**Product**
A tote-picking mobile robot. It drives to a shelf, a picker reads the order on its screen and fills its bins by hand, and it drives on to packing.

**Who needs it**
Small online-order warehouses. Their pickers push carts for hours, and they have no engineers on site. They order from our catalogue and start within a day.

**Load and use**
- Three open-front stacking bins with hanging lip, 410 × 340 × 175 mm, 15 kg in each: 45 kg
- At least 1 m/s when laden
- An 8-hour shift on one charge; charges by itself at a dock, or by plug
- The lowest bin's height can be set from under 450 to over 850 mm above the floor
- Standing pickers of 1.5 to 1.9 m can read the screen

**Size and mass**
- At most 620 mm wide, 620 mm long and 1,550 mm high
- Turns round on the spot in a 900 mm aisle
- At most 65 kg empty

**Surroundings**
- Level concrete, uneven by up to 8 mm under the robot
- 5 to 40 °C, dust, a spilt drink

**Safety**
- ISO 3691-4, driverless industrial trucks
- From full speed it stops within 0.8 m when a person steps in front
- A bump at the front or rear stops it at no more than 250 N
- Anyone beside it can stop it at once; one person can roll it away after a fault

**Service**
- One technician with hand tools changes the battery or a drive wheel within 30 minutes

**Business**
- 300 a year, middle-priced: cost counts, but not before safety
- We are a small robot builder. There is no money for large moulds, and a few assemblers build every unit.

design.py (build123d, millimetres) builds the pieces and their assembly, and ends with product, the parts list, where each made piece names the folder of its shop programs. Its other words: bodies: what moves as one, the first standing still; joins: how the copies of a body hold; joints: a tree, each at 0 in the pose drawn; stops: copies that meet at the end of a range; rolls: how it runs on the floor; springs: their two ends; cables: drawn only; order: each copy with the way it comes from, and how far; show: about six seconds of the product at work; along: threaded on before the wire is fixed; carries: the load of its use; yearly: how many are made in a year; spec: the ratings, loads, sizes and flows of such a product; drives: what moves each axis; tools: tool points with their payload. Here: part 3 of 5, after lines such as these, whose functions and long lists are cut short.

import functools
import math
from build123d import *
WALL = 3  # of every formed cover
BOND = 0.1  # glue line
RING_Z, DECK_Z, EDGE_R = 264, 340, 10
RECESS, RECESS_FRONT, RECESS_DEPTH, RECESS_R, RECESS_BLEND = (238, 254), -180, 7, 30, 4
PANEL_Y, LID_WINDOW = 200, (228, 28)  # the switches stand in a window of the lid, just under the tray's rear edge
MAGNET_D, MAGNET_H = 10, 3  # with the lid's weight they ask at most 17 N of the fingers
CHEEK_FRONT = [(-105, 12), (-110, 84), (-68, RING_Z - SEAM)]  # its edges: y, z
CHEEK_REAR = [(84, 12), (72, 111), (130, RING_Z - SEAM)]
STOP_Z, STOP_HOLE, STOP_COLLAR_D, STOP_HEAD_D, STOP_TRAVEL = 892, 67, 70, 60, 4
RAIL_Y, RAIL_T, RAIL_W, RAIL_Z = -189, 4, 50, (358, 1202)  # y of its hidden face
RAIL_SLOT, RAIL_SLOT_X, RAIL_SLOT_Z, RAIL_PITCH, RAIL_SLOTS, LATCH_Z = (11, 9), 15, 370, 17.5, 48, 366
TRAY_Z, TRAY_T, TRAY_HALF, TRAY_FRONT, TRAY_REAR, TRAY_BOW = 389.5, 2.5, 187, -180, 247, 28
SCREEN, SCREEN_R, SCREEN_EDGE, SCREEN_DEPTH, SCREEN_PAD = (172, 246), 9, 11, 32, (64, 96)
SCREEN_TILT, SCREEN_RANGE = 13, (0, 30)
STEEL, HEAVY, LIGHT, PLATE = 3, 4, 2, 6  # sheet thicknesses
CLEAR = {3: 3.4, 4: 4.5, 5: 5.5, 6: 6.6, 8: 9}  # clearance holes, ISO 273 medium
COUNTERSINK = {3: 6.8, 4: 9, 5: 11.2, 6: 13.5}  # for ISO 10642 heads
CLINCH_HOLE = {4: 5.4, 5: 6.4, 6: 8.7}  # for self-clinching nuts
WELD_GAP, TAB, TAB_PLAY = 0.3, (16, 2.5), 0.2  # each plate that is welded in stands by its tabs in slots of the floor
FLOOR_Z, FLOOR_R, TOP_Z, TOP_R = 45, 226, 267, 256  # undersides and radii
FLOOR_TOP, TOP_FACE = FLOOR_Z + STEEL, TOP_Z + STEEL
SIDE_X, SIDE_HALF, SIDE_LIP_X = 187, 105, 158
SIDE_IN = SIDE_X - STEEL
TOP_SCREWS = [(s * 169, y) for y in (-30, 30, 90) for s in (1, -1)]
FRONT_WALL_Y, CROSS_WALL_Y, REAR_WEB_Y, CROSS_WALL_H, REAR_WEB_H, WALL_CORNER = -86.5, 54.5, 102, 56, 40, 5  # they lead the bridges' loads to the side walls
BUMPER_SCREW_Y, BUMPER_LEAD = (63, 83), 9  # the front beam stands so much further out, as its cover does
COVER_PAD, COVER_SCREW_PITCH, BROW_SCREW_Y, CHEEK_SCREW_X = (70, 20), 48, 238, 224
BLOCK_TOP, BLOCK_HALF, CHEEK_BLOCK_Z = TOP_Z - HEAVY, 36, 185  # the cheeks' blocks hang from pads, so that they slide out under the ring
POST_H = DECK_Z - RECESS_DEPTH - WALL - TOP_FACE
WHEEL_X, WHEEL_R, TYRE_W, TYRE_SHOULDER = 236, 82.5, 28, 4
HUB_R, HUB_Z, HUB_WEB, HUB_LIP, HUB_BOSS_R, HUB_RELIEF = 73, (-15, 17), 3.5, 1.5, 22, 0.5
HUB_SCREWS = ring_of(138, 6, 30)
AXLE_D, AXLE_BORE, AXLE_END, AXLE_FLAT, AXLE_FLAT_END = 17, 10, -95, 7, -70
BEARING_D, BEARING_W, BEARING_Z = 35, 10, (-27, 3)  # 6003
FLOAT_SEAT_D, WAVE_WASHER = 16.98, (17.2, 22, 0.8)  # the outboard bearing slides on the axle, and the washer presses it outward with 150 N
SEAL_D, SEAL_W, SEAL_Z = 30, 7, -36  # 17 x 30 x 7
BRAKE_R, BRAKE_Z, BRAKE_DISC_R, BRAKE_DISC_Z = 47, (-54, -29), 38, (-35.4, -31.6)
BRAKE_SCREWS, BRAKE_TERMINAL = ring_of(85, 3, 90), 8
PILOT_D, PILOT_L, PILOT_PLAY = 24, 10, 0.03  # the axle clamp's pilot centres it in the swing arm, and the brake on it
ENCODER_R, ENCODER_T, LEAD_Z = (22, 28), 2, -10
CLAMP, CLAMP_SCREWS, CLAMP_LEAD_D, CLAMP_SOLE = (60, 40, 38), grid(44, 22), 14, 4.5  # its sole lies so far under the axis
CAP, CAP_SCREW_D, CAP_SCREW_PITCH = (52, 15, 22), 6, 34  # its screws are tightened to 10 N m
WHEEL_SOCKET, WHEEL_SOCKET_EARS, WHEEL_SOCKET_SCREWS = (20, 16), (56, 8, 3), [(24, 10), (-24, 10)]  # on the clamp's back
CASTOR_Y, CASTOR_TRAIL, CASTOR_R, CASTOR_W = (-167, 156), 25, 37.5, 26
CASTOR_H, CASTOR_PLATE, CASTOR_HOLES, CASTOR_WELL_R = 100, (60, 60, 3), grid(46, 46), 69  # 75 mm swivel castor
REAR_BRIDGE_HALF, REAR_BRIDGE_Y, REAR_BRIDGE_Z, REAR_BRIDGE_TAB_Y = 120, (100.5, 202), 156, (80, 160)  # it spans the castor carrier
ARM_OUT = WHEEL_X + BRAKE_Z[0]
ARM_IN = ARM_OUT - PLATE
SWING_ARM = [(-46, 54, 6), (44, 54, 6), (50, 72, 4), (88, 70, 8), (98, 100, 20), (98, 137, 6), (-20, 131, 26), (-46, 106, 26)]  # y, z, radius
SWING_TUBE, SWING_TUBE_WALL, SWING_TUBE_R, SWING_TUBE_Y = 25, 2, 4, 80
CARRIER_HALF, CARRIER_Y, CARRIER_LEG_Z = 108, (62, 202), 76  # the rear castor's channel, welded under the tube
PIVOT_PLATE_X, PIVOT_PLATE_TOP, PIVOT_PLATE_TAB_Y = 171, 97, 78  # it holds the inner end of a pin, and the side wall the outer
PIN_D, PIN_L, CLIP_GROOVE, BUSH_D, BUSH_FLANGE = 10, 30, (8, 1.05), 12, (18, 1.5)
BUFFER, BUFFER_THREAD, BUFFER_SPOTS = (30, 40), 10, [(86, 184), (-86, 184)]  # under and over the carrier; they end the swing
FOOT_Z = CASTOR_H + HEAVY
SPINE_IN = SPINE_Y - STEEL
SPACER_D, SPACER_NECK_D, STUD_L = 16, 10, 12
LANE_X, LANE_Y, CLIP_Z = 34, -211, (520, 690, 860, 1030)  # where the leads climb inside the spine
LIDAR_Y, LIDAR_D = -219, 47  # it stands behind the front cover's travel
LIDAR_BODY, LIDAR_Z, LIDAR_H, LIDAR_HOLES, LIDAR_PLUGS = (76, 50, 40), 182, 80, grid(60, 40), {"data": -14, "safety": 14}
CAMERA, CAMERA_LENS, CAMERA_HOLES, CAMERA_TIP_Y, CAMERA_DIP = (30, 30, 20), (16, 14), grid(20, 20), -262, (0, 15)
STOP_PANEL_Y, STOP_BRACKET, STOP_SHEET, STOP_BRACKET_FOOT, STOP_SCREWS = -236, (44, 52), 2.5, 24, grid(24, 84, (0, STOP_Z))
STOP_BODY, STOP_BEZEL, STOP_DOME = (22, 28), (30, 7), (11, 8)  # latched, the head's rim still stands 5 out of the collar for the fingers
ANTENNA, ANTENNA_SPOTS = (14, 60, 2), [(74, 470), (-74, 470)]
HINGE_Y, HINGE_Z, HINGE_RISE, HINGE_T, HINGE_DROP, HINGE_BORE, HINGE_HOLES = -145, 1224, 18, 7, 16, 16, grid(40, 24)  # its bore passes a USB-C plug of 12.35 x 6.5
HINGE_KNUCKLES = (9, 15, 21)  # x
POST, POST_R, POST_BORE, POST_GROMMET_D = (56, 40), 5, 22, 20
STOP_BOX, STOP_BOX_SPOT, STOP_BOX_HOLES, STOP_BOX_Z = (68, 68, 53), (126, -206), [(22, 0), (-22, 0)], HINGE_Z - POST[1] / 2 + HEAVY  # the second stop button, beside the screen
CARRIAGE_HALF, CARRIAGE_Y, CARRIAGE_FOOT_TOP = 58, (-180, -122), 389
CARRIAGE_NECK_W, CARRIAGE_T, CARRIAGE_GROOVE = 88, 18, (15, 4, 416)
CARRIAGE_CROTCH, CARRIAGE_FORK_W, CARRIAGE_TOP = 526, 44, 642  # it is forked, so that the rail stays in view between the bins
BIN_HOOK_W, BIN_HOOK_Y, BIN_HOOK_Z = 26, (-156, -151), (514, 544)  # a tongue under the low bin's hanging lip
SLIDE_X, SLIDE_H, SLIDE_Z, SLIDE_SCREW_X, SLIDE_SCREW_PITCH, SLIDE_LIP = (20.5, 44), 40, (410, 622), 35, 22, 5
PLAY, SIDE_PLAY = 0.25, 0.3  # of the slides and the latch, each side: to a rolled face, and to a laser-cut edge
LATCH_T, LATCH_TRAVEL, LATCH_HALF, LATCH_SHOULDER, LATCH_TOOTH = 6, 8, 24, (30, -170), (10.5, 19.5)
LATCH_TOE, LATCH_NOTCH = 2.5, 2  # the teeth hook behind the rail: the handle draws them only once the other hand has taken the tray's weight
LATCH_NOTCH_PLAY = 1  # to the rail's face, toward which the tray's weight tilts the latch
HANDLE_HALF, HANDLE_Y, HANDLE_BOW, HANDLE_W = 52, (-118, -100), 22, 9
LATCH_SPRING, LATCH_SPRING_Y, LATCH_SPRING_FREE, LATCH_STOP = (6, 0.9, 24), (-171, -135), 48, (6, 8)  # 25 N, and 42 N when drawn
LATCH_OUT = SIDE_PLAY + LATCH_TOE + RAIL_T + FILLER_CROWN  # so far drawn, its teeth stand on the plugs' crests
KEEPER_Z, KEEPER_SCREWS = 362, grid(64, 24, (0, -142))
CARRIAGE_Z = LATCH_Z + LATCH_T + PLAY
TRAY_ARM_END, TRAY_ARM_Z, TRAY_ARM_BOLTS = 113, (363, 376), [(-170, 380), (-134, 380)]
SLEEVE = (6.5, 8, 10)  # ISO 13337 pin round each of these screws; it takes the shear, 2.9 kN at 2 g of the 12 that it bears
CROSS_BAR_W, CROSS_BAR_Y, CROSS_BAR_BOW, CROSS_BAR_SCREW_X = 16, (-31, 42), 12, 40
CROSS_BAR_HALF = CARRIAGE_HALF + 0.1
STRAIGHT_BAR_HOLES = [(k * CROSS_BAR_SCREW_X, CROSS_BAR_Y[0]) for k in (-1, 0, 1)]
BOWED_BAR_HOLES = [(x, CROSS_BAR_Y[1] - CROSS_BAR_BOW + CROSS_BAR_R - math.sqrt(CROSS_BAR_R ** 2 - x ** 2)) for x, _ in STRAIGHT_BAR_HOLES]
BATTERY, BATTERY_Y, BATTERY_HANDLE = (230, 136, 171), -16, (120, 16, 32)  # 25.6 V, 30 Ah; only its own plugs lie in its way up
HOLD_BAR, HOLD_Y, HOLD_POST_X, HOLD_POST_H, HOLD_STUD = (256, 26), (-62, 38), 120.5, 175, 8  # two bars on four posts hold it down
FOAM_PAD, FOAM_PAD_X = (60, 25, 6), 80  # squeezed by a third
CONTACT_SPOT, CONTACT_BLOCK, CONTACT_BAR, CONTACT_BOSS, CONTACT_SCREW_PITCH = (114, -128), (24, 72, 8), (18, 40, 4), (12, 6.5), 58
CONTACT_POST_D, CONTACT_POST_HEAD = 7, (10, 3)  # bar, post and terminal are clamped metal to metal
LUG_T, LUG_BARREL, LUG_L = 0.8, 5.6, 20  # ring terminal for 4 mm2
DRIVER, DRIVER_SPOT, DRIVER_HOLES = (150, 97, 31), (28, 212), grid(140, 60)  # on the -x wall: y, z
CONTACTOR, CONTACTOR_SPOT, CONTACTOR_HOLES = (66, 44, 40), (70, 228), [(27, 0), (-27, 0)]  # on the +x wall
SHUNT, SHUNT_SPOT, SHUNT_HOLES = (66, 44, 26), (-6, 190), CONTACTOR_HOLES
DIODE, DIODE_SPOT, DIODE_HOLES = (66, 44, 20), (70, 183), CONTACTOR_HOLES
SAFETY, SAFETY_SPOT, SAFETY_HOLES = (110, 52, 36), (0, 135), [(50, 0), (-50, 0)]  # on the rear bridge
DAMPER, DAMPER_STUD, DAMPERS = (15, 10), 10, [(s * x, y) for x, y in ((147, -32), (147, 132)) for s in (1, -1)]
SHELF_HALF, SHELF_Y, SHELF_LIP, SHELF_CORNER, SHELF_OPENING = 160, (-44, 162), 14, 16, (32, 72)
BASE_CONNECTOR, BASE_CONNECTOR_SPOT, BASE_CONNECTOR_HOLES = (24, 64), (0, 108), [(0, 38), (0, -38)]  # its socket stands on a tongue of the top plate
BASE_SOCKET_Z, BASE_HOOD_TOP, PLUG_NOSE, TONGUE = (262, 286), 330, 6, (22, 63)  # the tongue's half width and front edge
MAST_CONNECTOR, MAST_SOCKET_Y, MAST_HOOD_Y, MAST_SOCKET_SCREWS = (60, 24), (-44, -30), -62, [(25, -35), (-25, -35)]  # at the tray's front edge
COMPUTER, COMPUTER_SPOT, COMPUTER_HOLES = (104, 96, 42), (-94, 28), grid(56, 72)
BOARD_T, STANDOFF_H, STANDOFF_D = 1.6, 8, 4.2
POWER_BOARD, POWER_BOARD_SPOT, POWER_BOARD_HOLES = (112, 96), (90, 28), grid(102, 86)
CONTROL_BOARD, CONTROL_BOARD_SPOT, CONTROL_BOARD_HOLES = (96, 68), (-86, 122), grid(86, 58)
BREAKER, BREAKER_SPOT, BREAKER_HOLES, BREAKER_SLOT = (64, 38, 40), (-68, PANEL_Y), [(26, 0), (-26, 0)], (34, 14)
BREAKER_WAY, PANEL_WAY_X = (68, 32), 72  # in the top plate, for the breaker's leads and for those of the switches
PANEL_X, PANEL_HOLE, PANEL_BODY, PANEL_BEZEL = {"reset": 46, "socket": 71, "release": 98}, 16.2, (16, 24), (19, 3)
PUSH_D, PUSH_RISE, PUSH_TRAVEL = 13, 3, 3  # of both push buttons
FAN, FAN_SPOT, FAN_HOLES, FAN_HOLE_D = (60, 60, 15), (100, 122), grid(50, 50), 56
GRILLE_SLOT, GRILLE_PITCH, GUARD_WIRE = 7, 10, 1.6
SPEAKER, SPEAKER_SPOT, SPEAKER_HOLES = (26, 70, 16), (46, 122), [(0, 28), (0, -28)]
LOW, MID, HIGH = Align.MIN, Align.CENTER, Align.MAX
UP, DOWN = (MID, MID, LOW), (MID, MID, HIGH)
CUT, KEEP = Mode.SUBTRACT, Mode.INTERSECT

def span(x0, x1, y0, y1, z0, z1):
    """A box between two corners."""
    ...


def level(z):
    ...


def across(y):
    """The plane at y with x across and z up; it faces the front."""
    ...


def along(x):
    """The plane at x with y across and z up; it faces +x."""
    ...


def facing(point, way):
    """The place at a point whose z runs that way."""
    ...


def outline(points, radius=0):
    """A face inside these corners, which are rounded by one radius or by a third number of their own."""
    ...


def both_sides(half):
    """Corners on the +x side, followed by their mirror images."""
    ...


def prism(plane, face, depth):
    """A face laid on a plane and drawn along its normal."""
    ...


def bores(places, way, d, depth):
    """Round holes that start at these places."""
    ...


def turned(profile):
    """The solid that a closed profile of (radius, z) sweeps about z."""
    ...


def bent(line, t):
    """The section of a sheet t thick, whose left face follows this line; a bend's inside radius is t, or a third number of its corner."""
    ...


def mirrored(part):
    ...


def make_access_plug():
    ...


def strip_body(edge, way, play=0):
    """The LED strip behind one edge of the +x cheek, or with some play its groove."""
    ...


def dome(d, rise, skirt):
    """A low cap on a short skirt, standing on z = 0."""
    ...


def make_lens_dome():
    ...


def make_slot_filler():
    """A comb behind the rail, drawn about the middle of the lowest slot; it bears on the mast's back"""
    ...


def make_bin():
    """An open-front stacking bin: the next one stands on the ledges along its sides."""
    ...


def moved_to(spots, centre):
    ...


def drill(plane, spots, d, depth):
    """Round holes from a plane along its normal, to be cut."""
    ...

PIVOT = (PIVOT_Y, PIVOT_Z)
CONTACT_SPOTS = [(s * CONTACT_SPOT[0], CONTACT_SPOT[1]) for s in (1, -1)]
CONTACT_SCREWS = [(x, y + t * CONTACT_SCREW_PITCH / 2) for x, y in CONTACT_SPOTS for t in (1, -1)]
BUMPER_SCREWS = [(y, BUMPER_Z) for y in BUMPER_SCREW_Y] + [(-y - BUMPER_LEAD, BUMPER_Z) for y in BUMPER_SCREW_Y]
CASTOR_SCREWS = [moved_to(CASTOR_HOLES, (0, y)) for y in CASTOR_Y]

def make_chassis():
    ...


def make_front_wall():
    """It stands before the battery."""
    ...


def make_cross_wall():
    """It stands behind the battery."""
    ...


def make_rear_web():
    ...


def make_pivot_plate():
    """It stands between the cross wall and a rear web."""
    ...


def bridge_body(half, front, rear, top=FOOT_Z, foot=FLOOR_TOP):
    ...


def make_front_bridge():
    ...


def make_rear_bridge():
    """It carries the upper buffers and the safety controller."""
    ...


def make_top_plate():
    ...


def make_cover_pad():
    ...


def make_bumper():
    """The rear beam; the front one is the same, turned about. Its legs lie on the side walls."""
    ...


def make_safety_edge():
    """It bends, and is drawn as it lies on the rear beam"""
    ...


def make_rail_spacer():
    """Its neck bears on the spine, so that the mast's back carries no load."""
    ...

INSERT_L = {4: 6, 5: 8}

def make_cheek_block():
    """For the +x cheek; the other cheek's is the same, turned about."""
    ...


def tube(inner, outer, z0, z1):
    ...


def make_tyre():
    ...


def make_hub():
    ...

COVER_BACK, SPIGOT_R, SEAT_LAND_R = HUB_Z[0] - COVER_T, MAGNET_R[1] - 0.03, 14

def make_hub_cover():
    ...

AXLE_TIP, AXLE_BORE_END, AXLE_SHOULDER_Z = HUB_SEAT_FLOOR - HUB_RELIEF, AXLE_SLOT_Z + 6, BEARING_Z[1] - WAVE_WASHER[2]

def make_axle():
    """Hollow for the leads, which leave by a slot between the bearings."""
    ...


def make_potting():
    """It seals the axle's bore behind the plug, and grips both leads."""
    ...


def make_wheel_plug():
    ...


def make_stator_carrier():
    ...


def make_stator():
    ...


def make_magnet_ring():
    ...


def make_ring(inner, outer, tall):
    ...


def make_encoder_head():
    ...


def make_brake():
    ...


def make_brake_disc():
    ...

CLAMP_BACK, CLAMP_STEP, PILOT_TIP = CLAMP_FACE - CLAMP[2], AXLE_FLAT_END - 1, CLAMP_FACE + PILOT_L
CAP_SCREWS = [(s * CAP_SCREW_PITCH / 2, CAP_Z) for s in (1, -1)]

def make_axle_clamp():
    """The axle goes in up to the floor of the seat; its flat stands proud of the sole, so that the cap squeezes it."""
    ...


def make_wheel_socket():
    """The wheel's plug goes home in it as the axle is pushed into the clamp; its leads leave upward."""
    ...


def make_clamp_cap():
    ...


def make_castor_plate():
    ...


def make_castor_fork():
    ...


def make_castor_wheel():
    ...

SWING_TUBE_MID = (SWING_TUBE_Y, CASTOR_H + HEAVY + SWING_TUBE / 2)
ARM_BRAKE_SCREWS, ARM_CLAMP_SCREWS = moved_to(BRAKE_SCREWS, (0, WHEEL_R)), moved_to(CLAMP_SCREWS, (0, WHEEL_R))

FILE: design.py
@functools.cache
def make_left_swing_arm():
    with BuildPart() as arm:
        with BuildSketch(along(ARM_IN)):
            add(outline(SWING_ARM))
            with Locations(SWING_TUBE_MID):
                RectangleRounded(SWING_TUBE + 2 * TAB_PLAY, SWING_TUBE + 2 * TAB_PLAY, SWING_TUBE_R, mode=CUT)
            for spots, d in (([PIVOT], BUSH_D), ([(0, WHEEL_R)], PILOT_D), (ARM_BRAKE_SCREWS, 4)):
                with Locations(*spots):
                    Circle(d / 2, mode=CUT)
        extrude(amount=PLATE)
        with Locations(*[facing((ARM_OUT, y, z), (1, 0, 0)) for y, z in ARM_CLAMP_SCREWS]):
            CounterSinkHole(CLEAR[6] / 2, COUNTERSINK[6] / 2, counter_sink_angle=90)
    return arm.part


def make_right_swing_arm():
    return mirrored(make_left_swing_arm())


def make_swing_tube():
    """It ties both arms and the castor carrier into one rocker."""
    with BuildPart() as bar:
        with BuildSketch(along(0)), Locations(SWING_TUBE_MID):
            for wall, mode in ((0, Mode.ADD), (SWING_TUBE_WALL, CUT)):
                RectangleRounded(SWING_TUBE - 2 * wall, SWING_TUBE - 2 * wall, SWING_TUBE_R - wall, mode=mode)
        extrude(amount=ARM_OUT, both=True)
    return bar.part


def make_castor_carrier():
    """The castor's nuts are clinched in it, so the castor comes off from below and leaves nothing loose."""
    with BuildPart() as carrier:
        add(bridge_body(CARRIER_HALF, *CARRIER_Y, foot=CARRIER_LEG_Z))
        add(drill(level(CASTOR_H), CASTOR_SCREWS[1], CLINCH_HOLE[6], HEAVY), mode=CUT)
    return carrier.part


PIN_R, PIN_X = PIN_D / 2 - 0.025, (PIVOT_PLATE_X - HEAVY + SIDE_X) / 2
CLIP_X = SIDE_X - PIN_X + 0.2


def make_arm_pin():
    end, groove = PIN_L / 2, CLIP_GROOVE[0] / 2
    half = [(PIN_R, CLIP_X), (groove, CLIP_X), (groove, CLIP_X + CLIP_GROOVE[1]), (PIN_R, CLIP_X + CLIP_GROOVE[1]), (PIN_R, end - 0.8), (PIN_R - 0.8, end), (0, end)]
    with BuildPart() as pin:
        add(turned(half + [(r, -z) for r, z in half[::-1]]))
    return pin.part


def make_bush():
    with BuildPart() as bush:
        add(turned([(PIN_D / 2, 0.5 - PLATE), (BUSH_D / 2, 0.5 - PLATE), (BUSH_D / 2, 0), (BUSH_FLANGE[0] / 2, 0), (BUSH_FLANGE[0] / 2, BUSH_FLANGE[1]), (PIN_D / 2, BUSH_FLANGE[1])]))
    return bush.part


def make_buffer():
    with BuildPart() as buffer:
        Cylinder(BUFFER[0] / 2, BUFFER[1], align=UP)
        Cylinder(6 / 2, BUFFER_THREAD, align=UP, mode=CUT)
    return buffer.part


def stud_piece(d, tall, thread=0, stud=0, tapped=0, sides=0):
    """A magnet, damper or spacer that stands on z = 0. One that is tapped above has a stud below, or is tapped there too."""
    with BuildPart() as piece:
        with BuildSketch():
            RegularPolygon(d / 2, sides, major_radius=False) if sides else Circle(d / 2)
        extrude(amount=tall)
        if stud:
            Cylinder(thread / 2, stud, align=DOWN)
        if tapped:
            for z in [tall - tapped] if stud else [tall - tapped, 0]:
                add(drill(level(z), [(0, 0)], thread, tapped), mode=CUT)
    return piece.part


# ---- Carriage, latch and tray bracket, at the lowest slot
SLIDE_SCREWS = [(s * SLIDE_SCREW_X, z + t * SLIDE_SCREW_PITCH / 2) for z in SLIDE_Z for s in (1, -1) for t in (1, -1)]
ARM_THREAD, KEEPER_THREAD, SLEEVE_SEAT = 17.5, 8, 6.5


def carriage_outline():
    return outline(both_sides([(CARRIAGE_HALF, CARRIAGE_Z), (CARRIAGE_HALF, CARRIAGE_FOOT_TOP), (CARRIAGE_NECK_W / 2, CARRIAGE_FOOT_TOP, 10), (CARRIAGE_NECK_W / 2, CARRIAGE_TOP, 5),
                               (CARRIAGE_FORK_W / 2, CARRIAGE_TOP, 3), (CARRIAGE_FORK_W / 2, CARRIAGE_CROTCH, 9)]))


def carriage_groove(run_out):
    """Its end rests on the lower stop screw"""
    wide, _, top = CARRIAGE_GROOVE
    return outline(both_sides([(wide / 2, CARRIAGE_Z - run_out), (wide / 2, top, 5)]))


def hook_outline():
    return outline(both_sides([(BIN_HOOK_W / 2, z) for z in BIN_HOOK_Z]), 5)


def make_carriage():
    (front, rear), deep = CARRIAGE_Y, CARRIAGE_GROOVE[1]
    with BuildPart() as carriage:
        add(span(-CARRIAGE_HALF, CARRIAGE_HALF, front, rear, CARRIAGE_Z, CARRIAGE_FOOT_TOP))
        add(prism(across(front + CARRIAGE_T), carriage_outline(), CARRIAGE_T))
        add(prism(across(BIN_HOOK_Y[1]), hook_outline(), BIN_HOOK_Y[1] - front - CARRIAGE_T))
        add(span(-BIN_HOOK_W / 2, BIN_HOOK_W / 2, front, BIN_HOOK_Y[0], CARRIAGE_CROTCH, CARRIAGE_TOP), mode=CUT)
        add(prism(across(front + deep), carriage_groove(1), deep), mode=CUT)
        with Locations(*[facing((x, front + CARRIAGE_T, z), (0, 1, 0)) for x, z in SLIDE_SCREWS]):
            CounterSinkHole(CLEAR[5] / 2, COUNTERSINK[5] / 2, CARRIAGE_T, 90)
        for s in (1, -1):
            spots = [(s * CARRIAGE_HALF, y, z) for y, z in TRAY_ARM_BOLTS]
            for d, deep in ((SLEEVE[1], SLEEVE_SEAT), (6, ARM_THREAD), (5, ARM_THREAD + 3)):
                add(bores(spots, (-s, 0, 0), d, deep), mode=CUT)
        add(drill(level(CARRIAGE_Z), KEEPER_SCREWS, 4, KEEPER_THREAD) + drill(level(CARRIAGE_Z), KEEPER_SCREWS, 3.3, KEEPER_THREAD + 3), mode=CUT)
    return carriage.part


SLIDE_BACK = RAIL_Y - PLAY - SLIDE_LIP


def make_slide():
    """It grips the rail's +x edge; z = 0 is its middle"""
    with BuildPart() as slide:
        add(span(*SLIDE_X, SLIDE_BACK, CARRIAGE_Y[0], -SLIDE_H / 2, SLIDE_H / 2))
        add(span(0, RAIL_W / 2 + SIDE_PLAY, RAIL_Y - PLAY, RAIL_Y + RAIL_T + PLAY, -SLIDE_H, SLIDE_H), mode=CUT)
        add(drill(across(CARRIAGE_Y[0]), [(SLIDE_SCREW_X, t * SLIDE_SCREW_PITCH / 2) for t in (1, -1)], 5, 20), mode=CUT)
    return slide.part


def bowed(half, y, bow, back):
    """A face from y = back to an edge that bows out from y."""
    with BuildSketch() as sketch:
        with BuildLine():
            Polyline((half, y), (half, back), (-half, back), (-half, y))
            ThreePointArc((-half, y), (0, y + bow), (half, y))
        make_face()
    face = sketch.face()
    return face if face.normal_at().Z > 0 else -face


LATCH_NOTCH_Y = (RAIL_Y - SIDE_PLAY, RAIL_Y + RAIL_T + LATCH_NOTCH_PLAY)
LATCH_SPRING_FITTED = LATCH_SPRING_Y[1] - LATCH_SPRING_Y[0] - LATCH_OUT


def latch_blank():
    (near, far), (shoulder, shoulder_y), tip, front = LATCH_TOOTH, LATCH_SHOULDER, LATCH_NOTCH_Y[0] - LATCH_TOE, CARRIAGE_Y[0] + 1
    with BuildPart() as latch:
        with BuildSketch(level(LATCH_Z)) as plan:
            add(outline(both_sides([(near, front + 3), (near, tip + 1), (near + 1, tip), (far - 1, tip), (far, tip + 1), (far, front), (shoulder, front), (shoulder, shoulder_y, 3.5), (LATCH_HALF, shoulder_y), (LATCH_HALF, HANDLE_Y[0] + 1)])))
            add(bowed(HANDLE_HALF, HANDLE_Y[1], HANDLE_BOW, HANDLE_Y[0]))
            add(bowed(HANDLE_HALF - HANDLE_W, HANDLE_Y[1] - 4, HANDLE_BOW - HANDLE_W + 4, HANDLE_Y[0] + HANDLE_W - 1), mode=CUT)
            fillet([v for v in plan.vertices() if abs(v.X) > HANDLE_HALF - 1], 4)
            with Locations((0, LATCH_SPRING_Y[0])):
                Rectangle(LATCH_SPRING[0] + 0.8, LATCH_SPRING_Y[1] + LATCH_STOP[1] - LATCH_SPRING_Y[0], align=(MID, LOW), mode=CUT)
        extrude(amount=LATCH_T)
    return latch.part


def make_latch():
    """Drawn shut. Over the filled slots it rides out, and the tray is lifted and set down with both hands at its wings."""
    with BuildPart() as latch:
        add(latch_blank())
        add(span(-LATCH_HALF, LATCH_HALF, *LATCH_NOTCH_Y, LATCH_Z, LATCH_Z + LATCH_NOTCH), mode=CUT)
    return latch.part


def keeper_channel():
    """The room for the latch, round the lug that its spring bears on."""
    (front, rear), wide, narrow, end = CARRIAGE_Y, LATCH_SHOULDER[0] + SIDE_PLAY, LATCH_HALF + SIDE_PLAY, LATCH_SHOULDER[1] + LATCH_TRAVEL
    lug = outline(both_sides([(LATCH_STOP[0] / 2, LATCH_SPRING_Y[1]), (LATCH_STOP[0] / 2, LATCH_SPRING_Y[1] + LATCH_STOP[1])]))
    return (outline(both_sides([(wide, front - 8), (wide, end, 3.2), (narrow, end), (narrow, rear + 8)])) - lug).face()


def keeper_notch():
    return outline(both_sides([(CARRIAGE_GROOVE[0] / 2, CARRIAGE_Y[0] - 8), (CARRIAGE_GROOVE[0] / 2, CARRIAGE_Y[0] + CARRIAGE_GROOVE[1], 3.2)]))


def make_latch_keeper():
    with BuildPart() as keeper:
        add(span(-CARRIAGE_HALF, CARRIAGE_HALF, *CARRIAGE_Y, KEEPER_Z, CARRIAGE_Z))
        add(prism(level(LATCH_Z - PLAY), keeper_channel(), 10), mode=CUT)
        add(prism(level(KEEPER_Z), keeper_notch(), 10), mode=CUT)
        add(drill(level(KEEPER_Z), KEEPER_SCREWS, CLEAR[4], 12), mode=CUT)
    return keeper.part


def make_latch_spring():
    return make_ring(LATCH_SPRING[0] - 2 * LATCH_SPRING[1], LATCH_SPRING[0], LATCH_SPRING_FITTED)


def make_tray_arm():
    (front, knee), (root, tip) = CARRIAGE_Y, TRAY_ARM_Z
    with BuildPart() as arm:
        add(prism(along(0), outline([(front, root, 2), (knee, root), (TRAY_ARM_END, tip, 2), (TRAY_ARM_END, TRAY_Z), (front, TRAY_Z)]), HEAVY))
        add(drill(along(0), TRAY_ARM_BOLTS, SLEEVE[1], HEAVY), mode=CUT)
    return arm.part


def make_straight_bar():
    with BuildPart() as bar:
        add(span(-CROSS_BAR_HALF, CROSS_BAR_HALF, CROSS_BAR_Y[0] - CROSS_BAR_W / 2, CROSS_BAR_Y[0] + CROSS_BAR_W / 2, 0, HEAVY))
        add(drill(level(0), STRAIGHT_BAR_HOLES, 3, HEAVY), mode=CUT)
    return bar.part


def make_bowed_bar():
    y = CROSS_BAR_Y[1]
    with BuildPart() as bar:
        with BuildSketch():
            add(bowed(CROSS_BAR_HALF, y - CROSS_BAR_W / 2, -CROSS_BAR_BOW, y + 20))
            add(bowed(CROSS_BAR_HALF, y + CROSS_BAR_W / 2, -CROSS_BAR_BOW, y + 30), mode=CUT)
            with Locations(*BOWED_BAR_HOLES):
                Circle(3 / 2, mode=CUT)
        extrude(amount=HEAVY)
    return bar.part


# ---- Supply and electronics
def make_battery_bar():
    with BuildPart() as bar:
        with BuildSketch():
            RectangleRounded(*HOLD_BAR, 5)
            with GridLocations(2 * HOLD_POST_X, 0, 2, 1):
                Circle(CLEAR[5] / 2, mode=CUT)
        extrude(amount=STEEL)
    return bar.part


SHELF_STANDOFFS = moved_to(POWER_BOARD_HOLES, POWER_BOARD_SPOT) + moved_to(CONTROL_BOARD_HOLES, CONTROL_BOARD_SPOT)
SHELF_UNIT_SCREWS = moved_to(COMPUTER_HOLES, COMPUTER_SPOT) + moved_to(FAN_HOLES, FAN_SPOT) + moved_to(SPEAKER_HOLES, SPEAKER_SPOT)


def make_electronics_tray():
    (front, rear), inner, flat = SHELF_Y, SHELF_HALF - LIGHT, SHELF_HALF - 3 * LIGHT
    with BuildPart() as shelf:
        add(prism(across(rear - SHELF_CORNER), bent([(-inner, SHELF_LIP), (-inner, LIGHT), (inner, LIGHT), (inner, SHELF_LIP)], LIGHT), rear - SHELF_CORNER - front))
        add(prism(level(0), outline(both_sides([(flat, 0), (flat, rear - SHELF_CORNER), (flat - SHELF_CORNER, rear, 10)])), LIGHT))
        with BuildSketch():
            with Locations(BASE_CONNECTOR_SPOT):
                RectangleRounded(*SHELF_OPENING, 4)
            for y in (k * GRILLE_PITCH for k in range(-2, 3)):  # grille under the fan
                with Locations((FAN_SPOT[0], FAN_SPOT[1] + y)):
                    SlotOverall(round(math.sqrt(FAN_HOLE_D ** 2 - 4 * y ** 2)), GRILLE_SLOT)
            for spots, d in ((DAMPERS + SHELF_UNIT_SCREWS + MAST_SOCKET_SCREWS, CLEAR[4]), (SHELF_STANDOFFS, STANDOFF_D)):
                with Locations(*spots):
                    Circle(d / 2)
        extrude(amount=LIGHT, mode=CUT)
    return shelf.part


def board(size, holes):
    with BuildPart() as blank:
        with BuildSketch():
            RectangleRounded(*size, 3)
            with Locations(*holes):
                Circle(3.2 / 2, mode=CUT)
        extrude(amount=BOARD_T)
    return blank.part


def make_power_board():
    return board(POWER_BOARD, POWER_BOARD_HOLES)


def make_control_board():
    return board(CONTROL_BOARD, CONTROL_BOARD_HOLES)


def make_contact_block():
    """It hangs from z = 0 under the floor, and its boss insulates the contact's post."""
    with BuildPart() as block:
        with BuildSketch():
            RectangleRounded(*CONTACT_BLOCK[:2], 4)
        extrude(amount=-CONTACT_BLOCK[2])
        Cylinder(CONTACT_BOSS[0] / 2, CONTACT_BOSS[1], align=UP)
        with BuildSketch(level(-CONTACT_BLOCK[2])):
            Rectangle(CONTACT_BAR[0] + 0.5, CONTACT_BAR[1] + 0.5)
        extrude(amount=CONTACT_BAR[2] - 1, mode=CUT)
        add(drill(level(-10), [(0, 0)], CONTACT_POST_D + 0.5, 20) + drill(level(-CONTACT_BLOCK[2]), [(0, t * CONTACT_SCREW_PITCH / 2) for t in (1, -1)], 5, CONTACT_BLOCK[2]), mode=CUT)
    return block.part


def make_contact_bar():
    with BuildPart() as bar:
        with BuildSketch():
            RectangleRounded(*CONTACT_BAR[:2], 2)
        extrude(amount=CONTACT_BAR[2])
        with Locations(facing((0, 0, 0), (0, 0, -1))):
            CounterSinkHole(CLEAR[4] / 2, COUNTERSINK[4] / 2, counter_sink_angle=90)
    return bar.part


CONTACT_POST_L = CONTACT_BLOCK[2] + 1 - CONTACT_BAR[2] + CONTACT_BOSS[1]


def make_contact_post():
    """It stands on the bar, and its head on the block's boss."""
    (head, tall), neck = CONTACT_POST_HEAD, CONTACT_POST_L
    with BuildPart() as post:
        add(turned([(4 / 2, 0), (CONTACT_POST_D / 2 - 0.3, 0), (CONTACT_POST_D / 2, 0.3), (CONTACT_POST_D / 2, neck), (head / 2, neck), (head / 2, neck + tall), (4 / 2, neck + tall)]))
    return post.part


# ---- Bought units, each standing on z = 0
def case(size, corner=3):
    return prism(level(0), outline(both_sides([(size[0] / 2, s * size[1] / 2) for s in (-1, 1)]), corner), size[2])


def sockets(spots, z, size=(10, 10, 6)):
    return [span(x - size[0] / 2, x + size[0] / 2, y - size[1] / 2, y + size[1] / 2, z, z + size[2]) for x, y in spots]


BATTERY_PLUGS = {"plus": (-90, 24), "minus": (-60, 24), "board minus": (-30, 24), "data": (0, 24), "charge minus": (90, 24)}
DRIVER_PLUGS = {"plus": (30, 26), "minus": (54, 36), "safety": (54, 18), "can": (54, 0), "shunt": (36, 6),  # all behind the battery
                "left encoder": (36, -18), "left motor": (54, -18), "right motor": (36, -36), "right encoder": (54, -36)}
CONTACTOR_PLUGS = {"in": (-12, 10), "out": (12, 10), "coil": (-12, -12)}
DIODE_PLUGS = {"contact plus": (14, -10), "contact minus": (0, -10), "socket minus": (-14, -10), "minus": (14, 10), "plus": (0, 10), "socket plus": (-14, 10)}
SAFETY_PLUGS = {"driver": (-36, -12), "lidar": (-18, -12), "power": (0, -12), "stop": (18, -12), "contactor": (36, -12), "front edge": (-36, 12), "rear edge": (-18, 12), "reset": (36, 12)}
BASE_LEADS = [  # under the base socket, row by row from the front
    ("minus", "battery", "front light"), ("right brake", "marker 1", "left brake"), ("right front", "can", "left front"),
    ("right rear", None, "left rear"), ("supply", "safety", "release"), ("marker 3", "rear light", "marker 2")]
HOOD_LEADS = {1: [("right brake", "safety"), ("left brake",), ("release",), ("minus",), ("supply",)],  # each side of its plug, row by row from the top
              -1: [("marker 3", "marker 2", "marker 1", "rear light"), ("right lights", "left lights", "front light"), (), (None, "battery", "can")]}
MAST_LEADS = {"lidar": (-14, 14), "screen": (-6, 14), "lower camera": (0, 14), "upper camera": (0, 20), "right antenna": (-22, 18), "left antenna": (20, 18)}  # x, z
COMPUTER_PLUGS = {"lidar": (-38, 14), "screen": (-26, 14), "lower camera": (-14, 14), "upper camera": (-2, 20), "power": (10, 14), "usb": (22, 28), "speaker": (36, 28), "left antenna": (-32, 32), "right antenna": (-20, 32)}  # y, z on its +x face
PLUG = 6  # how far a socket stands out


def make_battery():
    long, wide, tall = BATTERY_HANDLE
    with BuildPart() as battery:
        Box(*BATTERY, align=UP)
        fillet(battery.edges().filter_by(Axis.Y).group_by(Axis.Z)[-1], 4)
        add(sockets(BATTERY_PLUGS.values(), BATTERY[2], (16, 16, PLUG)))
        for inset, mode in ((0, Mode.ADD), (8, CUT)):  # handle
            add(prism(across(wide / 2), outline(both_sides([(long / 2 - inset, BATTERY[2]), (long / 2 - inset, BATTERY[2] + tall - inset, 14 - inset)])), wide), mode=mode)
    return battery.part


def wall_unit(size, holes, plugs):
    """A case on a base plate whose ears take the screws."""
    with BuildPart() as unit:
        add(case((*size[:2], 3)))
        add(case((2 * abs(holes[0][0]) - 11, *size[1:])))
        add(sockets(plugs, size[2], (12, 10, PLUG)))
        add(drill(level(0), holes, CLEAR[4], 3), mode=CUT)
    return unit.part


def base_nose(z, play=0):
    """What enters the socket, whose mouth is at z; one corner is cut off as a key."""
    x, y = (size / 2 - 3 + play for size in BASE_CONNECTOR)
    return prism(level(z - PLUG_NOSE - play), outline([(-x, -y), (x, -y), (x, y - 4), (x - 4, y), (-x, y)]), PLUG_NOSE + play)


def make_base_socket():
    """Its ears lie on z = 0, the top plate's face."""
    low, high = (z - TOP_FACE for z in BASE_SOCKET_Z)
    with BuildPart() as socket:
        add(case((BASE_CONNECTOR[0], 2 * BASE_CONNECTOR_HOLES[0][1] + 8, 3)))
        add(Pos(0, 0, low) * case((*BASE_CONNECTOR, high - low), 2))
        add([base_nose(high, 0.1), *drill(level(0), BASE_CONNECTOR_HOLES, CLEAR[3], 3)], mode=CUT)
    return socket.part


def make_base_plug():
    with BuildPart() as hood:
        add([case((*BASE_CONNECTOR, BASE_HOOD_TOP - BASE_SOCKET_Z[1]), 2), base_nose(0)])
    return hood.part


def mast_connector(front, rear, inset=0):
    """A length of the connector that lies on the electronics tray; inset, it is the nose, which tapers as a key."""
    wide, tall = MAST_CONNECTOR
    return prism(across(rear), outline(both_sides([(wide / 2 - inset - 8 * bool(inset), inset), (wide / 2 - inset, tall - inset)]), 2), rear - front)


def make_mast_socket():
    front, rear = MAST_SOCKET_Y
    with BuildPart() as socket:
        add(mast_connector(front, rear))
        add([mast_connector(front, front + PLUG_NOSE + 0.1, 2.9), *drill(level(0), MAST_SOCKET_SCREWS, 4, 8)], mode=CUT)
    return socket.part


def make_mast_plug():
    face = MAST_SOCKET_Y[0]
    with BuildPart() as hood:
        add([mast_connector(MAST_HOOD_Y, face), mast_connector(face, face + PLUG_NOSE, 3)])
    return hood.part


def make_computer():
    wide, deep, tall = COMPUTER
    with BuildPart() as computer:
        add(case(COMPUTER, 5))
        add([span(wide / 2, wide / 2 + PLUG, y - 4.5, y + 4.5, z - 4, z + 4) for y, z in COMPUTER_PLUGS.values()])
        with BuildSketch(level(tall)):  # cooling fins
            with GridLocations(0, 8, 1, 11):
                Rectangle(wide - 14, 4)
        extrude(amount=-8, mode=CUT)
        add(drill(level(0), COMPUTER_HOLES, 4, 8), mode=CUT)
    return computer.part


def make_fan():
    with BuildPart() as fan:
        add(case(FAN, 4))
        add(tube(12, FAN_HOLE_D / 2, 0, FAN[2]), mode=CUT)
        with BuildSketch():
            with PolarLocations(20, 7):
                Rectangle(18, 5)
        extrude(amount=FAN[2] - 3)
        add(drill(level(0), FAN_HOLES, 4, FAN[2]), mode=CUT)
    return fan.part


def make_fan_guard():
    with BuildPart() as guard:
        with BuildSketch():
            for r in range(FAN_HOLE_D // 2, 0, -7):
                Circle(r)
                Circle(r - GUARD_WIRE, mode=CUT)
            for turn in (45, -45):
                Rectangle(math.hypot(*FAN_HOLES[0]) * 2, GUARD_WIRE, rotation=turn)
            with Locations(*FAN_HOLES):
                Circle(CLEAR[4] / 2 + GUARD_WIRE)
                Circle(CLEAR[4] / 2, mode=CUT)
        extrude(amount=GUARD_WIRE)
    return guard.part


def make_speaker():
    with BuildPart() as speaker:
        add(case(SPEAKER, 4))
        with BuildSketch(level(SPEAKER[2])):
            SlotOverall(44, 20, rotation=90)
        extrude(amount=-2, mode=CUT)
        add(drill(level(0), SPEAKER_HOLES, 4, 8), mode=CUT)
    return speaker.part


BREAKER_PLUGS = {"line": (-21, 0), "load": (-7, 0), "board": (7, 0), "charge": (21, 0)}


def make_breaker():
    """It hangs from z = 0, with its rocker through the deck."""
    with BuildPart() as breaker:
        Box(*BREAKER, align=DOWN)
        add(prism(across(6), outline([(-16, 0), (16, 0), (16, 10), (0, 7), (-16, 6)]), 12))
        add(sockets(BREAKER_PLUGS.values(), -BREAKER[2] - PLUG))
        add(drill(level(-8), BREAKER_HOLES, 4, 8), mode=CUT)
    return breaker.part


def panel_unit(face, rim=PANEL_BEZEL):
    """A unit for a 16 mm panel hole; its bezel stands on z = 0."""
    (d, deep), (bezel, tall) = PANEL_BODY, rim
    with BuildPart() as body:
        add(turned([(0, -deep), (d / 2, -deep), (d / 2, 0), (bezel / 2, 0), (bezel / 2, tall), *face]))
    return body.part


def make_push_switch(rim=PANEL_BEZEL):
    bore = PUSH_D / 2 + 0.05
    return panel_unit([(bore, rim[1]), (bore, -2 * PUSH_TRAVEL), (0, -2 * PUSH_TRAVEL)], rim)


def make_push_button():
    top = PANEL_BEZEL[1] + PUSH_RISE
    with BuildPart() as button:
        add(turned([(0, -PUSH_TRAVEL), (PUSH_D / 2, -PUSH_TRAVEL), (PUSH_D / 2, top, 1), (0, top)]))
    return button.part


def make_charging_socket():
    """Its cap is drawn shut"""
    rim, tall = PANEL_BEZEL[0] / 2 - 1, PANEL_BEZEL[1]
    return panel_unit([(rim, tall), (rim, 2 * tall, 1), (0, 2 * tall)])


def make_lidar():
    body = LIDAR_BODY[2]
    with BuildPart() as lidar:
        add(case(LIDAR_BODY))
        add(turned([(0, body), (LIDAR_D / 2, body), (LIDAR_D / 2, body + 8), (LIDAR_D / 2 - 0.8, body + 9), (LIDAR_D / 2 - 0.8, LIDAR_H - 3), (LIDAR_D / 2, LIDAR_H - 2), (LIDAR_D / 2, LIDAR_H), (0, LIDAR_H)]))
        add([span(x - 5, x + 5, LIDAR_BODY[1] / 2, LIDAR_BODY[1] / 2 + PLUG, 18, 28) for x in LIDAR_PLUGS.values()])
        add(drill(level(0), LIDAR_HOLES, 3, 8), mode=CUT)
    return lidar.part


def make_camera():
    with BuildPart() as camera:
        add(case(CAMERA, 2))
        add(tube(0, CAMERA_LENS[0] / 2, CAMERA[2], CAMERA[2] + CAMERA_LENS[1]))
        add(span(-4, 4, -3, 3, -3, 0))
        add(drill(level(0), CAMERA_HOLES, 3, 8), mode=CUT)
    return camera.part


def make_stop_body():
    (d, deep), (bezel, tall) = STOP_BODY, STOP_BEZEL
    with BuildPart() as body:
        add(turned([(0, -deep), (d / 2, -deep), (d / 2, 0), (bezel / 2, 0), (bezel / 2, tall), (6.05, tall), (6.05, -14), (0, -14)]))
        add(span(-1.5, 1.5, d / 2 - 1, d / 2 + 1.6, -2, 0))  # key
    return body.part


def make_stop_head():
    foot = STOP_BEZEL[1] + STOP_TRAVEL
    with BuildPart() as head:
        with Locations((0, 0, foot)):
            add(dome(STOP_HEAD_D, *STOP_DOME))
        add(tube(0, 6, -9, foot))
    return head.part


def make_upper_stop_box():
    """It stands on its shelf, and its button faces up."""
    top, (bezel, tall) = STOP_BOX[2], STOP_BEZEL
    with BuildPart() as box:
        add([case(STOP_BOX), tube(0, bezel / 2, top, top + tall)])
        add([tube(0, 6.05, top - 14, top + tall + 1), *drill(level(0), STOP_BOX_HOLES, 4, 8)], mode=CUT)
    return box.part


def hinge_leaf(knuckles):
    """The axis is x; the leaf lies below it."""
    with BuildPart() as leaf:
        with BuildSketch(level(-HINGE_RISE)):
            RectangleRounded(*POST, POST_R)
            Circle(HINGE_BORE / 2, mode=CUT)
            with Locations(*HINGE_HOLES):
                Circle(4 / 2, mode=CUT)
        extrude(amount=HINGE_T)
        for s in (1, -1):
            add(prism(along(s * knuckles[0]), outline([(-8, 1 - HINGE_RISE), (8, 1 - HINGE_RISE), (8, 8, 7.9), (-8, 8, 7.9)]), s * (knuckles[1] - knuckles[0])))
    return leaf.part


def make_hinge_base():
    with BuildPart() as base:
        add(hinge_leaf(HINGE_KNUCKLES[:2]))
        add([pin for s in (1, -1) for pin in bores([(s * HINGE_KNUCKLES[1], 0, 0)], (s, 0, 0), 6, HINGE_KNUCKLES[2] - HINGE_KNUCKLES[1])])
    return base.part


def make_hinge_head():
    """Its knuckles have two toes, which meet the other leaf at the ends of the tilt."""
    reach = HINGE_RISE - HINGE_T
    toes = [Vector(y, reach).rotate(Axis.Z, -tilt) for y, tilt in zip((-7, 7), SCREEN_RANGE)]
    with BuildPart() as head:
        add(hinge_leaf(HINGE_KNUCKLES[1:]))
        for s in (1, -1):
            add(prism(along(s * HINGE_KNUCKLES[1]), outline([(-7, 0), (7, 0), *sorted(((p.X, p.Y) for p in toes), reverse=True)]), s * (HINGE_KNUCKLES[2] - HINGE_KNUCKLES[1])))
        add(drill(along(-POST[0] / 2), [(0, 0)], 6, POST[0]), mode=CUT)
    return head.part


def make_grommet(hole, sheet, length=0, lips=(2.5, 2.5)):
    """It lines a round hole, or a slot of that length, in a sheet that stands on z = 0."""
    with BuildPart() as grommet:
        for grow, z0, z1, mode in ((lips[0], -1.5, 0, Mode.ADD), (0, 0, sheet, Mode.ADD), (lips[1], sheet, sheet + 1.5, Mode.ADD), (-2, -2, sheet + 2, CUT)):
            with BuildSketch(level(z0)):
                SlotOverall(length + 2 * grow, hole + 2 * grow, rotation=90) if length else Circle(hole / 2 + grow)
            extrude(amount=z1 - z0, mode=mode)
    return grommet.part


def make_pad(size):
    """An antenna or a piece of foam."""
    with BuildPart() as pad:
        add(case(size, 2))
    return pad.part


def make_lead_clip():
    reach = SPINE_IN - BOND - LANE_Y
    with BuildPart() as clip:
        add([case((10, 16, 1.5), 1), span(-1, 1, -3, 3, 0, reach), *bores([(0, -3, reach)], (0, 1, 0), 6, 6)])
        add(bores([(0, -3, reach)], (0, 1, 0), 3.6, 6), mode=CUT)
    return clip.part


def make_lug():
    with BuildPart() as lug:
        add([tube(0, 4.5, 0, LUG_T), span(-2, 2, 0, LUG_L / 2 + 1, 0, LUG_T), *bores([(0, LUG_L / 2, LUG_BARREL / 2 - 0.2)], (0, 1, 0), LUG_BARREL, LUG_L / 2)])
        add(tube(0, 4.3 / 2, 0, LUG_T), mode=CUT)
    return lug.part


# ---- Standard parts
CAP_HEADS = {3: (5.5, 2.5), 4: (7, 3), 5: (8.5, 4), 6: (10, 5), 8: (13, 6)}  # across the head, across the key
BUTTON_HEADS = {3: (5.7, 2), 4: (7.6, 2.5), 5: (9.5, 3), 6: (10.5, 4), 8: (14, 5)}

NUTS = {("ISO10511", 4): (7, 3.2, 5), ("ISO10511", 6): (10, 5.2, 7), ("ISO10511", 8): (13, 6.8, 9.2), ("ISO4035", 8): (13, 4, 4)}  # across flats, hexagon, whole height
WELD_NUT = (14, 14, 6.5)  # M8, DIN 928
CLINCH_BODY = {4: (7.9, 2), 5: (8.7, 2), 6: (11, 4)}


@functools.cache
def screw(kind, d, length):
    """The head bears on z = 0 and the shank points to -z; a countersunk head ends at z = 0."""
    r, tip = d / 2, min(0.12 * d, 0.6)
    across_head, key = (CAP_HEADS if kind == "ISO4762" else BUTTON_HEADS)[d]
    rim = across_head / 2
    head = {"ISO4762": [(r, 0), (rim, 0), (rim, 0.9 * d), (0.9 * rim, d)], "ISO7380": [(r, 0), (rim, 0), (rim, 0.08 * d), (0.9 * rim, 0.22 * d), (0.68 * rim, 0.42 * d), (0.42 * rim + 0.1, 0.55 * d)], "ISO10642": [(r, -0.62 * d), (1.12 * d, 0)]}[kind]
    with BuildPart() as part:
        add(turned([(0, -length), (r - tip, -length), (r, tip - length), *head, (0, head[-1][1])]))
        with BuildSketch(level(head[-1][1])):
            RegularPolygon(key / 2, 6, major_radius=False)
        extrude(amount=-(0.55 if kind == "ISO4762" else 0.35) * d, mode=CUT)
    return part.part


@functools.cache
def hexagon_nut(kind, d):
    flats, low, high = NUTS[kind, d]
    with BuildPart() as nut:
        with BuildSketch():
            RegularPolygon(flats / 2, 6, major_radius=False)
        extrude(amount=low)
        Cylinder(0.46 * flats, high, align=UP)
        Cylinder(d / 2, high, align=UP, mode=CUT)
    return nut.part


@functools.cache
def clinch_nut(d):
    shank, (wide, tall) = CLINCH_HOLE[d] / 2, CLINCH_BODY[d]
    with BuildPart() as nut:
        add(turned([(d / 2, -0.9), (shank, -0.9), (shank, 0), (wide / 2, 0), (wide / 2, tall), (d / 2, tall)]))
    return nut.part


def make_weld_nut():
    with BuildPart() as nut:
        add(case(WELD_NUT, 1))
        add(tube(0, 8 / 2, 0, WELD_NUT[2]), mode=CUT)
    return nut.part


def make_stud():
    with BuildPart() as stud:
        Cylinder(4 / 2, STUD_L, align=UP)
        chamfer(stud.edges().group_by(Axis.Z)[-1], 0.45)
    return stud.part


@functools.cache
def insert(d):
    with BuildPart() as sleeve:
        add(tube(d / 2, (d + 1) / 2, -INSERT_L[d], 0))
    return sleeve.part


def make_e_clip():
    with BuildPart() as clip:
        add(tube(CLIP_GROOVE[0] / 2, 8, 0, 1))
        add(span(0, 9, -3.3, 3.3, 0, 1), mode=CUT)
    return clip.part


def make_led():
    with BuildPart() as led:
        add(turned([(0, 0), (2.9, 0), (2.9, 1), (2.5, 1), (2.5, 8.6, 2.4), (0, 8.6)]))
        add([span(s * 1, s * 1.5, -0.25, 0.25, -4, 0) for s in (1, -1)])
    return led.part


# ---- Places
SIDES = (1, -1)  # left, right
SKY, GROUND, AHEAD, ASTERN, LEFT, RIGHT = (0, 0, 1), (0, 0, -1), (0, -1, 0), (0, 1, 0), (1, 0, 0), (-1, 0, 0)
HERE, ABOUT = Location(), Rot(0, 0, 180)
DRIVES = [facing((s * WHEEL_X, 0, WHEEL_R), (s, 0, 0)) * Rot(0, 0, 90 - 90 * s) for s in SIDES]
CASTORS = [Pos(0, y, 0) for y in CASTOR_Y]
SCREEN_NORMAL = Vector(0, 1, 0).rotate(Axis.X, SCREEN_TILT)
HINGE_AT = (0, HINGE_Y, HINGE_Z)
SCREEN_PLACE = Plane(HINGE_AT, x_dir=RIGHT, z_dir=SCREEN_NORMAL).location * Pos(0, HINGE_DROP, SCREEN_DEPTH + HINGE_RISE)
STOP_PLACE = facing((0, STOP_PANEL_Y, STOP_Z), AHEAD)
DRIVER_PLACE = facing((-SIDE_IN, *DRIVER_SPOT), LEFT)
CONTACTOR_PLACE, SHUNT_PLACE, DIODE_PLACE = [facing((SIDE_IN, *spot), RIGHT) * ABOUT for spot in (CONTACTOR_SPOT, SHUNT_SPOT, DIODE_SPOT)]
SAFETY_PLACE = Pos(*SAFETY_SPOT, REAR_BRIDGE_Z + HEAVY)
BUMPERS = [Pos(0, -BUMPER_LEAD, 0) * ABOUT, HERE]
DECK_FLOOR = DECK_Z - RECESS_DEPTH
CONTACT_Z = FLOOR_Z - CONTACT_BLOCK[2] - 1  # the bars stand 1 proud
LUG_Z = FLOOR_Z + CONTACT_BOSS[1] + CONTACT_POST_HEAD[1]
COVER_PADS = [Pos(s * CHEEK_SCREW_X, 0, BLOCK_TOP) * Rot(0, 0, 90) for s in SIDES]
LATCH_MID = LATCH_Z + LATCH_T / 2
BREAKER_PLACE = Pos(*BREAKER_SPOT, DECK_FLOOR - WALL)
PANEL_AT = {name: (x, PANEL_Y, DECK_FLOOR) for name, x in PANEL_X.items()}


def on_level(spots, z, way=SKY):
    return [facing((x, y, z), way) for x, y in spots]


def on_upright(spots, y, way):
    return [facing((x, y, z), way) for x, z in spots]


def on_sides(spots, x, out=1, sides=SIDES):
    """Places at (y, z) on both sides, facing outward or inward."""
    return [facing((s * x, y, z), (s * out, 0, 0)) for s in sides for y, z in spots]


if __name__ == "__main__":
    cap, button, flush = [functools.partial(screw, kind) for kind in ("ISO4762", "ISO7380", "ISO10642")]
    lock_nut, thin_nut = [functools.partial(hexagon_nut, kind) for kind in ("ISO10511", "ISO4035")]
    bumper, spacer, cheek_block, hold_bar, tray_arm, slide = make_bumper(), make_rail_spacer(), make_cheek_block(), make_battery_bar(), make_tray_arm(), make_slide()
    pivot_plate, rear_web, cover_pad, potting, lug, foam, lead_clip = make_pivot_plate(), make_rear_web(), make_cover_pad(), make_potting(), make_lug(), make_pad(FOAM_PAD), make_lead_clip()
    axle, carrier, stator, magnets, hub, hub_cover, tyre = make_axle(), make_stator_carrier(), make_stator(), make_magnet_ring(), make_hub(), make_hub_cover(), make_tyre()
    inner_ring, outer_ring, seal = make_ring(AXLE_D, 22.8, BEARING_W), make_ring(23.3, BEARING_D, BEARING_W), make_ring(AXLE_D, SEAL_D, SEAL_W)
    encoder_ring, encoder_head, brake, disc = make_ring(2 * ENCODER_R[0], 2 * ENCODER_R[1], ENCODER_T), make_encoder_head(), make_brake(), make_brake_disc()
    clamp, clamp_cap, stud, pin, bush, clip = make_axle_clamp(), make_clamp_cap(), make_stud(), make_arm_pin(), make_bush(), make_e_clip()
    castor_plate, castor_fork, castor_wheel, wheel_plug, wheel_socket = make_castor_plate(), make_castor_fork(), make_castor_wheel(), make_wheel_plug(), make_wheel_socket()
    contact_block, contact_bar, camera, lens, led, antenna, tote = make_contact_block(), make_contact_bar(), make_camera(), make_lens_dome(), make_led(), make_pad(ANTENNA), make_bin()
    damper, deck_post, standoff = stud_piece(*DAMPER, 4, DAMPER_STUD, 5), stud_piece(8, POST_H, 5, 0, 10, 6), make_ring(3, STANDOFF_D, STANDOFF_H)
    hold_post, magnet, buffer, wave_washer = stud_piece(8, HOLD_POST_H, 5, HOLD_STUD, 10, 6), stud_piece(MAGNET_D, MAGNET_H), make_buffer(), make_ring(*WAVE_WASHER)
    contact_post, weld_nut, access_plug = make_contact_post(), make_weld_nut(), make_access_plug()
    push_button, panel_nut, lead_grommet = make_push_button(), make_ring(PANEL_BODY[0], 21, 3), make_grommet(BREAKER_WAY[1], STEEL, BREAKER_WAY[0])
    safety_edge, filler, sleeve = make_safety_edge(), make_slot_filler(), make_ring(*SLEEVE)
    front_strip, rear_strip = strip_body(CHEEK_FRONT, -1), strip_body(CHEEK_REAR, 1)
    assembly = Compound(children=[
        # frame
        HERE * make_chassis(),  # Chassis-1
        Pos(0, FRONT_WALL_Y, FLOOR_TOP) * make_front_wall(),  # Front wall-1
        Pos(0, CROSS_WALL_Y, FLOOR_TOP) * make_cross_wall(),  # Cross wall-1
        *[Pos(s * (PIVOT_PLATE_X - HEAVY / 2), 0, 0) * pivot_plate for s in SIDES],  # Pivot plate
        *[Pos(0, REAR_WEB_Y, FLOOR_TOP) * place * rear_web for place in (HERE, ABOUT)],  # Rear web
        HERE * make_front_bridge(),  # Front bridge-1
        HERE * make_rear_bridge(),  # Rear bridge-1
        *[place * bumper for place in BUMPERS],  # Bumper beam
        *[place * spot * clinch_nut(6) for place in BUMPERS for spot in on_sides(BUMPER_SCREWS[:2], SIDE_X + HEAVY)],  # Clinch nut
        *[place * safety_edge for place in BUMPERS],  # Safety edge
        *[place * button(6, 12) for place in on_sides(BUMPER_SCREWS, SIDE_IN, -1)],  # Bumper screw
        Pos(0, 0, TOP_Z) * make_top_plate(),  # Top plate-1
        *[place * cover_pad for place in COVER_PADS],  # Cover pad
        *[place * clinch_nut(5) for place in on_level(TOP_SCREWS, TOP_Z - STEEL, GROUND)],  # Top plate nut
        *[place * cap(5, 8) for place in on_level(TOP_SCREWS, TOP_FACE)],  # Top plate screw
        # swing frame
        HERE * make_left_swing_arm(),  # Left swing arm-1
        HERE * make_right_swing_arm(),  # Right swing arm-1
        HERE * make_swing_tube(),  # Swing tube-1
        HERE * make_castor_carrier(),  # Castor carrier-1
        *[place * bush for place in on_sides([PIVOT], ARM_OUT)],  # Arm bush
        *[place * pin for place in on_sides([PIVOT], PIN_X)],  # Arm pin
        *[place * clip for place in on_sides([PIVOT], PIN_X + CLIP_X + 0.025) + on_sides([PIVOT], PIN_X - CLIP_X - 0.025, -1)],  # Pin clip
        *[place * buffer for place in on_level(BUFFER_SPOTS, FLOOR_TOP) + on_level(BUFFER_SPOTS, REAR_BRIDGE_Z, GROUND)],  # Buffer
        *[place * button(6, 12) for place in on_level(BUFFER_SPOTS, FLOOR_Z, GROUND) + on_level(BUFFER_SPOTS, REAR_BRIDGE_Z + HEAVY)],  # Buffer screw
        # hub drives
        *[place * axle for place in DRIVES],  # Axle
        *[place * potting for place in DRIVES],  # Potting
        *[place * wheel_plug for place in DRIVES],  # Wheel plug
        *[place * carrier for place in DRIVES],  # Stator carrier
        *[place * stator for place in DRIVES],  # Stator
        *[place * magnets for place in DRIVES],  # Rotor ring
        *[place * hub for place in DRIVES],  # Hub
        *[place * hub_cover for place in DRIVES],  # Hub cover
        *[place * tyre for place in DRIVES],  # Tyre
        *[place * Pos(0, 0, z) * inner_ring for place in DRIVES for z in BEARING_Z],  # Bearing inner ring
        *[place * Pos(0, 0, z) * outer_ring for place in DRIVES for z in BEARING_Z],  # Bearing outer ring
        *[place * Pos(0, 0, AXLE_SHOULDER_Z) * wave_washer for place in DRIVES],  # Wave washer
        *[place * Pos(0, 0, SEAL_Z) * seal for place in DRIVES],  # Shaft seal
        *[place * Pos(0, 0, HUB_Z[0] - ENCODER_T) * encoder_ring for place in DRIVES],  # Encoder ring
        *[place * encoder_head for place in DRIVES],  # Encoder head
        *[place * spot * cap(3, 10) for place in DRIVES for spot in on_level(HUB_SCREWS, COVER_BACK, GROUND)],  # Hub screw
        *[place * brake for place in DRIVES],  # Brake
        *[place * disc for place in DRIVES],  # Brake disc
        *[place * spot * button(4, 30) for place in DRIVES for spot in on_level(BRAKE_SCREWS, BRAKE_Z[1])],  # Brake screw
        *[place * clamp for place in DRIVES],  # Axle clamp
        *[place * spot * flush(6, 16) for place in DRIVES for spot in on_level(CLAMP_SCREWS, BRAKE_Z[0])],  # Clamp screw
        *[place * wheel_socket for place in DRIVES],  # Wheel socket
        *[place * spot * cap(3, 10) for place in DRIVES for spot in on_level(WHEEL_SOCKET_SCREWS, CLAMP_BACK - WHEEL_SOCKET_EARS[2], GROUND)],  # Wheel socket screw
        *[place * clamp_cap for place in DRIVES],  # Clamp cap
        *[place * spot * cap(CAP_SCREW_D, 30) for place in DRIVES for spot in on_upright(CAP_SCREWS, -AXLE_FLAT - CAP[1], AHEAD)],  # Cap screw
        # castors
        *[place * castor_plate for place in CASTORS],  # Castor plate
        *[place * castor_fork for place in CASTORS],  # Castor fork
        *[place * facing((0, CASTOR_TRAIL, CASTOR_R), LEFT) * castor_wheel for place in CASTORS],  # Castor wheel
        *[place * clinch_nut(6) for spots in CASTOR_SCREWS for place in on_level(spots, FOOT_Z)],  # Castor nut
        *[place * cap(6, 12) for spots in CASTOR_SCREWS for place in on_level(spots, CASTOR_H - CASTOR_PLATE[2], GROUND)],  # Castor screw
        # supply
        *[place * contact_block for place in on_level(CONTACT_SPOTS, FLOOR_Z)],  # Contact block
        *[place * insert(4) for place in on_level(CONTACT_SCREWS, FLOOR_Z)],  # Contact insert
        *[place * button(4, 8) for place in on_level(CONTACT_SCREWS, FLOOR_TOP)],  # Contact block screw
        *[place * contact_bar for place in on_level(CONTACT_SPOTS, CONTACT_Z)],  # Charging contact
        *[place * flush(4, 25) for place in on_level(CONTACT_SPOTS, CONTACT_Z, GROUND)],  # Contact screw
        *[place * contact_post for place in on_level(CONTACT_SPOTS, CONTACT_Z + CONTACT_BAR[2])],  # Contact post
        *[place * lug for place in on_level(CONTACT_SPOTS, LUG_Z)],  # Ring terminal
        *[place * lock_nut(4) for place in on_level(CONTACT_SPOTS, LUG_Z + LUG_T)],  # Terminal nut
        DRIVER_PLACE * wall_unit(DRIVER, DRIVER_HOLES, DRIVER_PLUGS.values()),  # Motor driver-1
        CONTACTOR_PLACE * wall_unit(CONTACTOR, CONTACTOR_HOLES, CONTACTOR_PLUGS.values()),  # Contactor-1
        SHUNT_PLACE * wall_unit(SHUNT, SHUNT_HOLES, [(0, 0)]),  # Brake chopper-1
        DIODE_PLACE * wall_unit(DIODE, DIODE_HOLES, DIODE_PLUGS.values()),  # Charging diode-1
